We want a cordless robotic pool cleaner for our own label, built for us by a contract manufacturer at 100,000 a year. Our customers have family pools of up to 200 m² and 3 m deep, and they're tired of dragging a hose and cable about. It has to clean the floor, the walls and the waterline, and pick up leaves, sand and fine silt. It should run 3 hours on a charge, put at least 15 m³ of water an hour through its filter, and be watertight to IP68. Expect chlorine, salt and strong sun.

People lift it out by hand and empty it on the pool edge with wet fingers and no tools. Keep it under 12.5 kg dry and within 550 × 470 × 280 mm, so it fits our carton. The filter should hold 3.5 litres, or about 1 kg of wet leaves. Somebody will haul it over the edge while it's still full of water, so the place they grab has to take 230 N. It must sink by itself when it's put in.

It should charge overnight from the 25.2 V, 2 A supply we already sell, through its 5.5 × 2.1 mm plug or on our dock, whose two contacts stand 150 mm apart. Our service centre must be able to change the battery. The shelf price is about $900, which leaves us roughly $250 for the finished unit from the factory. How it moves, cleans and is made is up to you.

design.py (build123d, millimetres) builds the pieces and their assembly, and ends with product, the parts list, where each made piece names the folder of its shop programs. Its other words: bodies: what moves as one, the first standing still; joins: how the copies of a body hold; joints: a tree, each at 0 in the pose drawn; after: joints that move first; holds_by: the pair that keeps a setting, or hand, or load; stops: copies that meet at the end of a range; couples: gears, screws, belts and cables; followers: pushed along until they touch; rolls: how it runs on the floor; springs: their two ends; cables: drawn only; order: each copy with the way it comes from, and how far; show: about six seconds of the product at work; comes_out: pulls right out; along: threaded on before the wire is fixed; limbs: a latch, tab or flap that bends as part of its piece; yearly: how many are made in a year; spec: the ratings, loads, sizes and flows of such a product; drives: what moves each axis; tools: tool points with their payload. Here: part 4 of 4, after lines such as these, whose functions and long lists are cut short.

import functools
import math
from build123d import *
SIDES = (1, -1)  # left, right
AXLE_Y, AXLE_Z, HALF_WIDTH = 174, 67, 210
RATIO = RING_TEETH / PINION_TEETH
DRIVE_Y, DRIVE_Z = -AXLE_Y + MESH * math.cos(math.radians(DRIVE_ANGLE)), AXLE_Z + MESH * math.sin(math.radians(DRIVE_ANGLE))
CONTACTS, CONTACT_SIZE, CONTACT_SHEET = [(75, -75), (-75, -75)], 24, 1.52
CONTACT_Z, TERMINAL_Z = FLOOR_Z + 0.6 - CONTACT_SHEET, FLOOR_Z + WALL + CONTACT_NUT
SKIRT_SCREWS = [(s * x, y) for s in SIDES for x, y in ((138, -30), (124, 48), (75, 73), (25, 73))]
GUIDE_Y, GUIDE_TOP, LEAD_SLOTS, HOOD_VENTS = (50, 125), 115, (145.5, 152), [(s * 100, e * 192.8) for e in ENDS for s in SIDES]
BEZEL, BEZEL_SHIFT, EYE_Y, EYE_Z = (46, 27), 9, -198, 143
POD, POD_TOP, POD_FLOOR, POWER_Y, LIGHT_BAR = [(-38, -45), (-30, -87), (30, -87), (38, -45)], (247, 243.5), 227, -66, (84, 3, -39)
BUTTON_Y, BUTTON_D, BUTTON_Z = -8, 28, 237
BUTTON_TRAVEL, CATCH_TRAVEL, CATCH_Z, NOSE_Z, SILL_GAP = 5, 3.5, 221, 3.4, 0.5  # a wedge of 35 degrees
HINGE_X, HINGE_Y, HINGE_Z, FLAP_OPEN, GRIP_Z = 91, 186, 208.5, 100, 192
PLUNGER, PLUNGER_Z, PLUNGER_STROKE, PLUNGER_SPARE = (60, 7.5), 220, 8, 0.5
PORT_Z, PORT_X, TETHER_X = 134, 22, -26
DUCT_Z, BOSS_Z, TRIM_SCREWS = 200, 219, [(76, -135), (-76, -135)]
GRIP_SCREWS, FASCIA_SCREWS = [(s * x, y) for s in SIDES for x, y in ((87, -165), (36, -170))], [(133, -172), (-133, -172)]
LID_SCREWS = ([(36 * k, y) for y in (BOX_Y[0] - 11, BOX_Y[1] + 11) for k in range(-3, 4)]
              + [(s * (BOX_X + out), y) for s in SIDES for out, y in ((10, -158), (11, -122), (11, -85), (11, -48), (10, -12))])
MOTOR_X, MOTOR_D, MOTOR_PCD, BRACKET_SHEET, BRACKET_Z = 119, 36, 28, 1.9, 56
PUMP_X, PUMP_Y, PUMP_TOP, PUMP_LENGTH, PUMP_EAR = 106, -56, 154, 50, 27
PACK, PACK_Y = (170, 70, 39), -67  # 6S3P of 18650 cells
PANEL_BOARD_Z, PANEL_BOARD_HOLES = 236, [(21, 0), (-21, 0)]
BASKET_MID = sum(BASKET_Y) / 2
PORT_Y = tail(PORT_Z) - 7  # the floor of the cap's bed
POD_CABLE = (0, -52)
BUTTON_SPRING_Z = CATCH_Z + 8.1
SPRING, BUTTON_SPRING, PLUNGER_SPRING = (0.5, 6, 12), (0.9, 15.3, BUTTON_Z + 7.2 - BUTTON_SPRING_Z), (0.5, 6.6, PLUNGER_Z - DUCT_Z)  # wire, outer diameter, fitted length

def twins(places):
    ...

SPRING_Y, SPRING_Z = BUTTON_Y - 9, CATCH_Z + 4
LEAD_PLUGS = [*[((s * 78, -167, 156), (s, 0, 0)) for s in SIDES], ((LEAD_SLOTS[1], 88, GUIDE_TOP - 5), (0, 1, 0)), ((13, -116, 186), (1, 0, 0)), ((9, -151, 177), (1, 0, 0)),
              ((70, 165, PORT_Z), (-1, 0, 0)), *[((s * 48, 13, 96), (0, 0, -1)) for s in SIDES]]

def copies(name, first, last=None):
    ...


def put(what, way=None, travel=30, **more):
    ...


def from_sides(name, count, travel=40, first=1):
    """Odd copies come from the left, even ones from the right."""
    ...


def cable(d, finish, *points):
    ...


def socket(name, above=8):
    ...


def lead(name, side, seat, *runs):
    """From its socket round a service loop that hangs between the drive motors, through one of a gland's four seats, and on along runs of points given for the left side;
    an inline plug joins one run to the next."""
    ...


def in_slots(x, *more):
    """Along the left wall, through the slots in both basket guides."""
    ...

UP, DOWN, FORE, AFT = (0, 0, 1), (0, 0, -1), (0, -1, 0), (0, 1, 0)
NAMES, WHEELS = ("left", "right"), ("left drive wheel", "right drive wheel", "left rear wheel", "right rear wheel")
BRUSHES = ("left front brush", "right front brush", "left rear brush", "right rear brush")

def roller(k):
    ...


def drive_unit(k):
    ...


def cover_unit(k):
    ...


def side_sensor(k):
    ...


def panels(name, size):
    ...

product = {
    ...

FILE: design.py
    "springs": [{"copy": "Catch spring-1", "from": ["frame", [0, SPRING_Y - SPRING[2], SPRING_Z]], "to": ["catch", [0, SPRING_Y, SPRING_Z]]},
                {"copy": "Button spring-1", "from": ["frame", [0, BUTTON_Y, BUTTON_SPRING_Z]], "to": ["button", [0, BUTTON_Y, BUTTON_SPRING_Z + BUTTON_SPRING[2]]]},
                *[{"copy": f"Plunger spring-{k + 1}", "from": ["frame", [*at, DUCT_Z]], "to": [f"{NAMES[k]} plunger", [*at, PLUNGER_Z]]} for k, at in enumerate(twins([PLUNGER]))]],
    "couples": [
        *[{"follows": f"{name} pinion", "drive": WHEELS[k], "ratio": RATIO, "between": [f"Pinion-{k + 1}", f"Wheel-{k + 1}"]} for k, name in enumerate(NAMES)],
        *[{"follows": WHEELS[k + 2], "drive": WHEELS[k], "between": [f"Wheel-{k + 3}", f"Wheel-{k + 1}"], "belt": f"Track-{k + 1}"} for k in (0, 1)],
        *[{"follows": name, "drive": WHEELS[k], "ratio": RATIO, "between": [f"Pinion-{k + 3}", f"Wheel-{k + 1}"]} for k, name in enumerate(BRUSHES)],
    ],
    "drives": [
        *[{"joint": WHEELS[k], "by": [f"Gearmotor-{k + 1}", f"Gearmotor shaft-{k + 1}"], "rated": 1.5, "peak": 3, "speed": 160} for k in (0, 1)],
        *[{"joint": f"{name} impeller", "by": [f"Pump motor-{k + 1}", f"Pump shaft-{k + 1}"], "rated": 0.07, "peak": 0.13, "speed": 16200} for k, name in enumerate(NAMES)],
    ],
    "tools": [{"on": "Basket-1", "at": [0, BASKET_MID, 100], "payload_kg": 1}],  # a basket of wet leaves
    # Rails: the pack gives 21.6 V (25.2 V full), 2.6 A mean and 5.5 A peak, through J1, the 10 A fuse F1 and the main switch Q1 of the main board. The pod's button or a charger
    # closes Q1 and the controller holds it; open, it leaves 5 uA. Behind it a step-down converter makes 5 V, 1 A for the sensors and the pod, and a regulator 3.3 V for the controller and the inertial unit.
    # A charger feeds the converter too, through a diode of its own, so that the controller starts even when the pack's protection has cut out.
    # Charging: 25.2 V, 2 A from the socket or the dock plates, each through a diode, then the 3 A fuse F2 and the switch Q5, which opens outside 0 to 45 C, on a full pack and above 27.5 V.
    # Drive motors (0.67 A peak): drivers U4 and U5, 8-core leads with the Hall signals. Pump motors (2 A peak): drivers U6 and U7, 3-core leads.
    # Four ultrasonic sensors, the pod, the charge socket and the dock plates: 3 mm leads through the two glands, each with an inline plug; their housings are clipped on inside the box.
    # The pod's button pulls the inputs of all four drivers low through diodes, and resistors hold them low in reset. The service loops let the lid stand 130 mm off the box while its leads are plugged in.
    "cables": [
        cable(4, "red rubber", (22, PACK_Y + PACK[1] / 2, 60), (19, -19, 71), (13, -13.8, 88), (8, -14.5, 102), (4, -22, 112), (1, -32, 112), socket("battery", 10)),
        *[cable(4, "black rubber", (s * (MOTOR_X - 78), DRIVE_Y, DRIVE_Z), (s * 30, -135, 90), (s * 32, -126, 102), (s * 43, -118, 113), (s * 54, -107, 114), socket(f"{name} drive"))
          for name, s in zip(NAMES, SIDES)],
        *[cable(3.5, "black rubber", *[(s * x, y, z) for x, y, z in ((PUMP_X - MOTOR_D / 2, PUMP_Y, 115), (74, -60, 117), (58, -78, 119), (36, -86, 120), (14, -79, 120), (10, -62, 120), (24, -50, 120), (46, -45, 117))],
                socket(f"{name} pump", 10)) for name, s in zip(NAMES, SIDES)],
        *[run for name, s in zip(NAMES, SIDES) for run in lead(f"{name} front", s, (1, -1), [(28, -144, 163), (40, -160, 164), (58, -167, 156), (61, -167, 156)],
                                                               [(95, -167, 156), (98, -167, 156), (127, -164, 156), (143, -140, 158), (148, -110, 162), (156, -101, 163.6), (166, -100, 165.3)])],
        *lead("left rear", 1, (1, 1), [(26, -128, 162), (31, -114, 162), (35, -103, 146), (36, -88, 135), (36, -14, 135), (40, 2, 135), (56, 12, 135), (130, 12, 133), (148, 20, 120),
                                       *in_slots(LEAD_SLOTS[1], 71)[:3]], [*in_slots(LEAD_SLOTS[1], 105)[2:], (151, 141, 117), (148, 144, 133), (148, 143, 149), (154, 141.5, 161), (166, 141, 165.3)]),
        *lead("charge", 1, (-1, 1), [(18, -127, 162), (13, -113, 161), (10, -102, 145), (9, -88, 135), (9, -14, 135), (14, 4, 135), (32, 16, 135), (60, 18, 135), (124, 18, 130), (141, 24, 118),
                                     *in_slots(LEAD_SLOTS[0]), (140, 147, 113), (123, 160, 124), (97, 165, PORT_Z), (87, 165, PORT_Z)],
              [(53, 165, PORT_Z), (42, 165, PORT_Z), (26, 172, PORT_Z), (PORT_X, PORT_Y - 19, PORT_Z)]),
        *[run for s in SIDES for run in lead("dock", s, (-1, -1), [(21, -139, 163), (25, -130, 175), (27, -114, 171), (29, -102, 151), (30, -90, 139.5), (30, -14, 139.5), (32, 2, 138), (42, 11, 129), (48, 13, 117), (48, 13, 113)],
                                             [(48, 13, 79), (48, 13, 74), (54, 9, 56), (67, 1, 41), *[(CONTACTS[0][0], y, TERMINAL_Z + 2) for y in (-15, -40, CONTACTS[0][1] + 14)]])],
        *lead("pod", -1, (1, 1), [(25, -130, 168), (19, -120, 183), (7, -116, 186), (4, -116, 186)],
              [(-30, -116, 186), (-33, -116, 186), (-43, -112, 188), (-47, -102, 193), (-44, -86, 200), (-40, -50, 200), (-31, -27, 200), (-12, -22, 200), (-1, -35, 200), (0, -48, 204),
               *[(*POD_CABLE, z) for z in (POD_FLOOR - 13, POD_FLOOR - 7, POD_FLOOR, PANEL_BOARD_Z)]]),
        *lead("front", -1, (-1, 1), [(16.5, -135, 160), (17, -143, 172), (11, -151, 177), (1, -151, 177)],
              [(-19, -151, 177), (-29, -151, 177), (-39, -156, 174), (-40, -165, 164), (-27, -167, 152), (-10, -167, 145), (-2, -173, EYE_Z), (0, EYE_Y + 16, EYE_Z)]),
    ],
    "order": [
        put("Chassis-1"), put(copies("Drain flap", 2), DOWN, 12), put("Inlet frame-1", DOWN, 20), put(copies("Inlet screw", len(SKIRT_SCREWS)), DOWN, 15),
        *[step for k in (1, 2) for step in ({"group": f"contact {k}", "steps": [put(f"Charge plate-{k}"), put(f"Contact stud-{k}", DOWN, 12)]}, put(f"@contact {k}", DOWN, 15))],
        put(copies("Contact nut", 2), UP, 10), put(copies("Ring terminal", 2), UP, 10), put(copies("Contact nut", 3, 4), UP, 10), put(copies("Contact potting", 2), in_place="poured"),
        put(copies("Ballast", 2), UP, 110), put(copies("Ballast screw", 4), UP, 20),
        put("Basket gasket-1", UP, 100), *from_sides("Pinion bush", 6, 15),
        {"group": "box", "steps": [
            put("Box-1"), *from_sides("Tolerance ring", 2, 20), *[put([f"Bearing outer ring-{k + 1}", f"Bearing inner ring-{k + 1}"], (s, 0, 0), 20) for k, s in enumerate(SIDES)],
            *drive_unit(0), *drive_unit(1), put(copies("Grommet sleeve", 4), UP, 10), put(copies("Bracket screw", 4), UP, 15),
            *from_sides("Drive seal", 2, 30), *from_sides("Drive seal", 2, 30, 3),  # a tube backs each inner ring while its shaft goes in; the seals follow, on a sleeve that covers the flat
            put("Desiccant-1", UP, 85), put("Battery-1", UP, 85), put("Battery pad-1", UP, 45), put("Battery tray-1", UP, 45), put(copies("Tray screw", 4), UP, 20),
            put("Main board-1", UP, 35), put(copies("Board screw", 4), UP, 15), put("Box seal-1", UP, 10),
            {"group": "lid", "steps": [
                put("Box lid-1"), put(copies("Pump seal", 2), UP, 15), put(copies("Pump seal", 3, 4), UP, 15),
                *[put([f"Pump motor-{k}", f"Pump shaft-{k}"], DOWN, 85) for k in (1, 2)], put(copies("Pump screw", 4), DOWN, 20), put(copies("Gland", 2), UP, 15), put(copies("Gland nut", 2), DOWN, 12)]},
            put("@lid", UP, 30), put(copies("Lid screw", len(LID_SCREWS)), UP, 20), put("Test port seal-1", UP, 10), put("Test port screw-1", UP, 15),
            put([*copies("Float", 2), "Centre float-1"], UP, 35), put(copies("Float washer", 4), UP, 40), put(copies("Float screw", 4), UP, 50), put(copies("Impeller", 2), UP, 20), put(copies("Impeller screw", 2), UP, 12)]},
        put("@box", UP, 170), put(copies("Box screw", 4), UP, 20), put(copies("Lead plug", len(LEAD_PLUGS)), UP, 110),
        {"group": "port", "steps": [put("Port panel-1"), put("Charge socket-1", AFT, 25), put("Socket nut-1", FORE, 15), put("Port cap-1", AFT, 12)]},
        put("@port", UP, 30), put(copies("Panel screw", 2), UP, 15),
        {"group": "top", "steps": [
            put("Shoulder-1"), *side_sensor(0), *side_sensor(1), *side_sensor(2), put("Grip-1", DOWN, 100), put(copies("Grip screw", len(GRIP_SCREWS)), DOWN, 20),
            {"group": "deck", "steps": [
                put("Deck-1"), put("Light bar-1", DOWN, 25),
                {"group": "pod", "steps": [put("Pod base-1"), put("Panel board-1", UP, 10), put(copies("Panel board screw", 2), UP, 10), put("Potting-1", in_place="poured"),
                                           put("Power button-1", UP, 10), put("Pod-1", UP, 25)]},
                put("@pod", DOWN, 60), put(copies("Pod screw", 2), DOWN, 15), put("Flap button-1", DOWN, 30), put("Button spring-1", DOWN, 25),
                {"group": "catch", "steps": [put("Catch guide-1"), put("Catch-1", UP, 12), put("Catch spring-1", UP, 12)]}, put("@catch", DOWN, 30), put(copies("Catch screw", 2), DOWN, 15),
                put(["Left grille-1", "Right grille-1"], DOWN, 60), put(copies("Plunger", 2), DOWN, 45), put(copies("Plunger spring", 2), DOWN, 25)]},
            put("@deck", UP, 60), put("Handle trim-1", DOWN, 110), put(copies("Trim screw", 2), DOWN, 20),
            {"group": "nose", "steps": [put("Fascia-1"), put("Sensor-4", FORE, 35), put("Sensor nut-4", AFT, 20)]}, put("@nose", DOWN, 100), put(copies("Fascia screw", 2), DOWN, 20),
            put(["Left duct-1", "Right duct-1"], DOWN, 25), put(copies("Duct screw", 4) + copies("Grille screw", 6), DOWN, 40)]},
        put("@top", UP, 100), put(copies("Nose screw", 2) + copies("Stern screw", 2), DOWN, 200),
        *roller(0), *roller(1), put(copies("Support screw", 4), DOWN, 15),
        *from_sides("Pinion", 6), *from_sides("Pinion screw", 2), *from_sides("Brush screw", 4), *from_sides("Wheel bush", 4, 45), *from_sides("Wheel", 4, 45),
        *from_sides("Retainer", 4, 10), *from_sides("Wheel screw", 4, 20), *from_sides("Track", 2), *cover_unit(0), *cover_unit(1),
        {"group": "basket", "steps": [
            put("Basket-1"), *panels("Long mesh", "long"), *panels("End mesh", "end"), put("Inlet valve-1", UP, 150), put("Valve strip-1", UP, 150), put(copies("Valve screw", 3), UP, 15),
            {"group": "insert", "steps": [put("Fine filter-1"), *panels("Long fleece", "long"), *panels("End fleece", "end")]}, put("@insert", UP, 150),
            put("Basket lid-1", path=[[0, -1, 0], [0, 0, 25]]), *from_sides("Lid pin", 2, 14), put("Bail-1", UP, 20), *from_sides("Bail pin", 2, 14)]},
        put("@basket", UP, 200), put("Flap-1", UP, 50, aside={"Catch-1": [0, -CATCH_TRAVEL, 0]}), *[put(f"Flap pin-{k + 1}", (-s, 0, 0), 30) for k, s in enumerate(SIDES)],
    ],
    "show": [
        {"move": {WHEELS[0]: 270, WHEELS[1]: 270, "left impeller": 1800, "right impeller": 1800}, "seconds": 2, "steady": True},
        {"move": {WHEELS[0]: 135, WHEELS[1]: 135, "left impeller": 2700, "right impeller": 2700}, "seconds": 1, "steady": True},
        {"move": {"button": BUTTON_TRAVEL}, "seconds": 0.3}, {"move": {"flap": FLAP_OPEN}, "seconds": 1}, {"move": {"bail": 90}, "seconds": 0.6}, {"move": {"basket": 200}, "seconds": 1.2},
    ],
    "spec": {"size": [2 * HALF_WIDTH, 487, 245], "grams": 11000, "volts": 21.6, "watts": 56, "ip": 68, "run_hours": 3,
             "loads": [{"on": "Grip-1", "newtons": 230, "way": [0, -0.8, 0.6], "at": [0, -160, 208]}]},  # hauled out by the grip, full of water
}
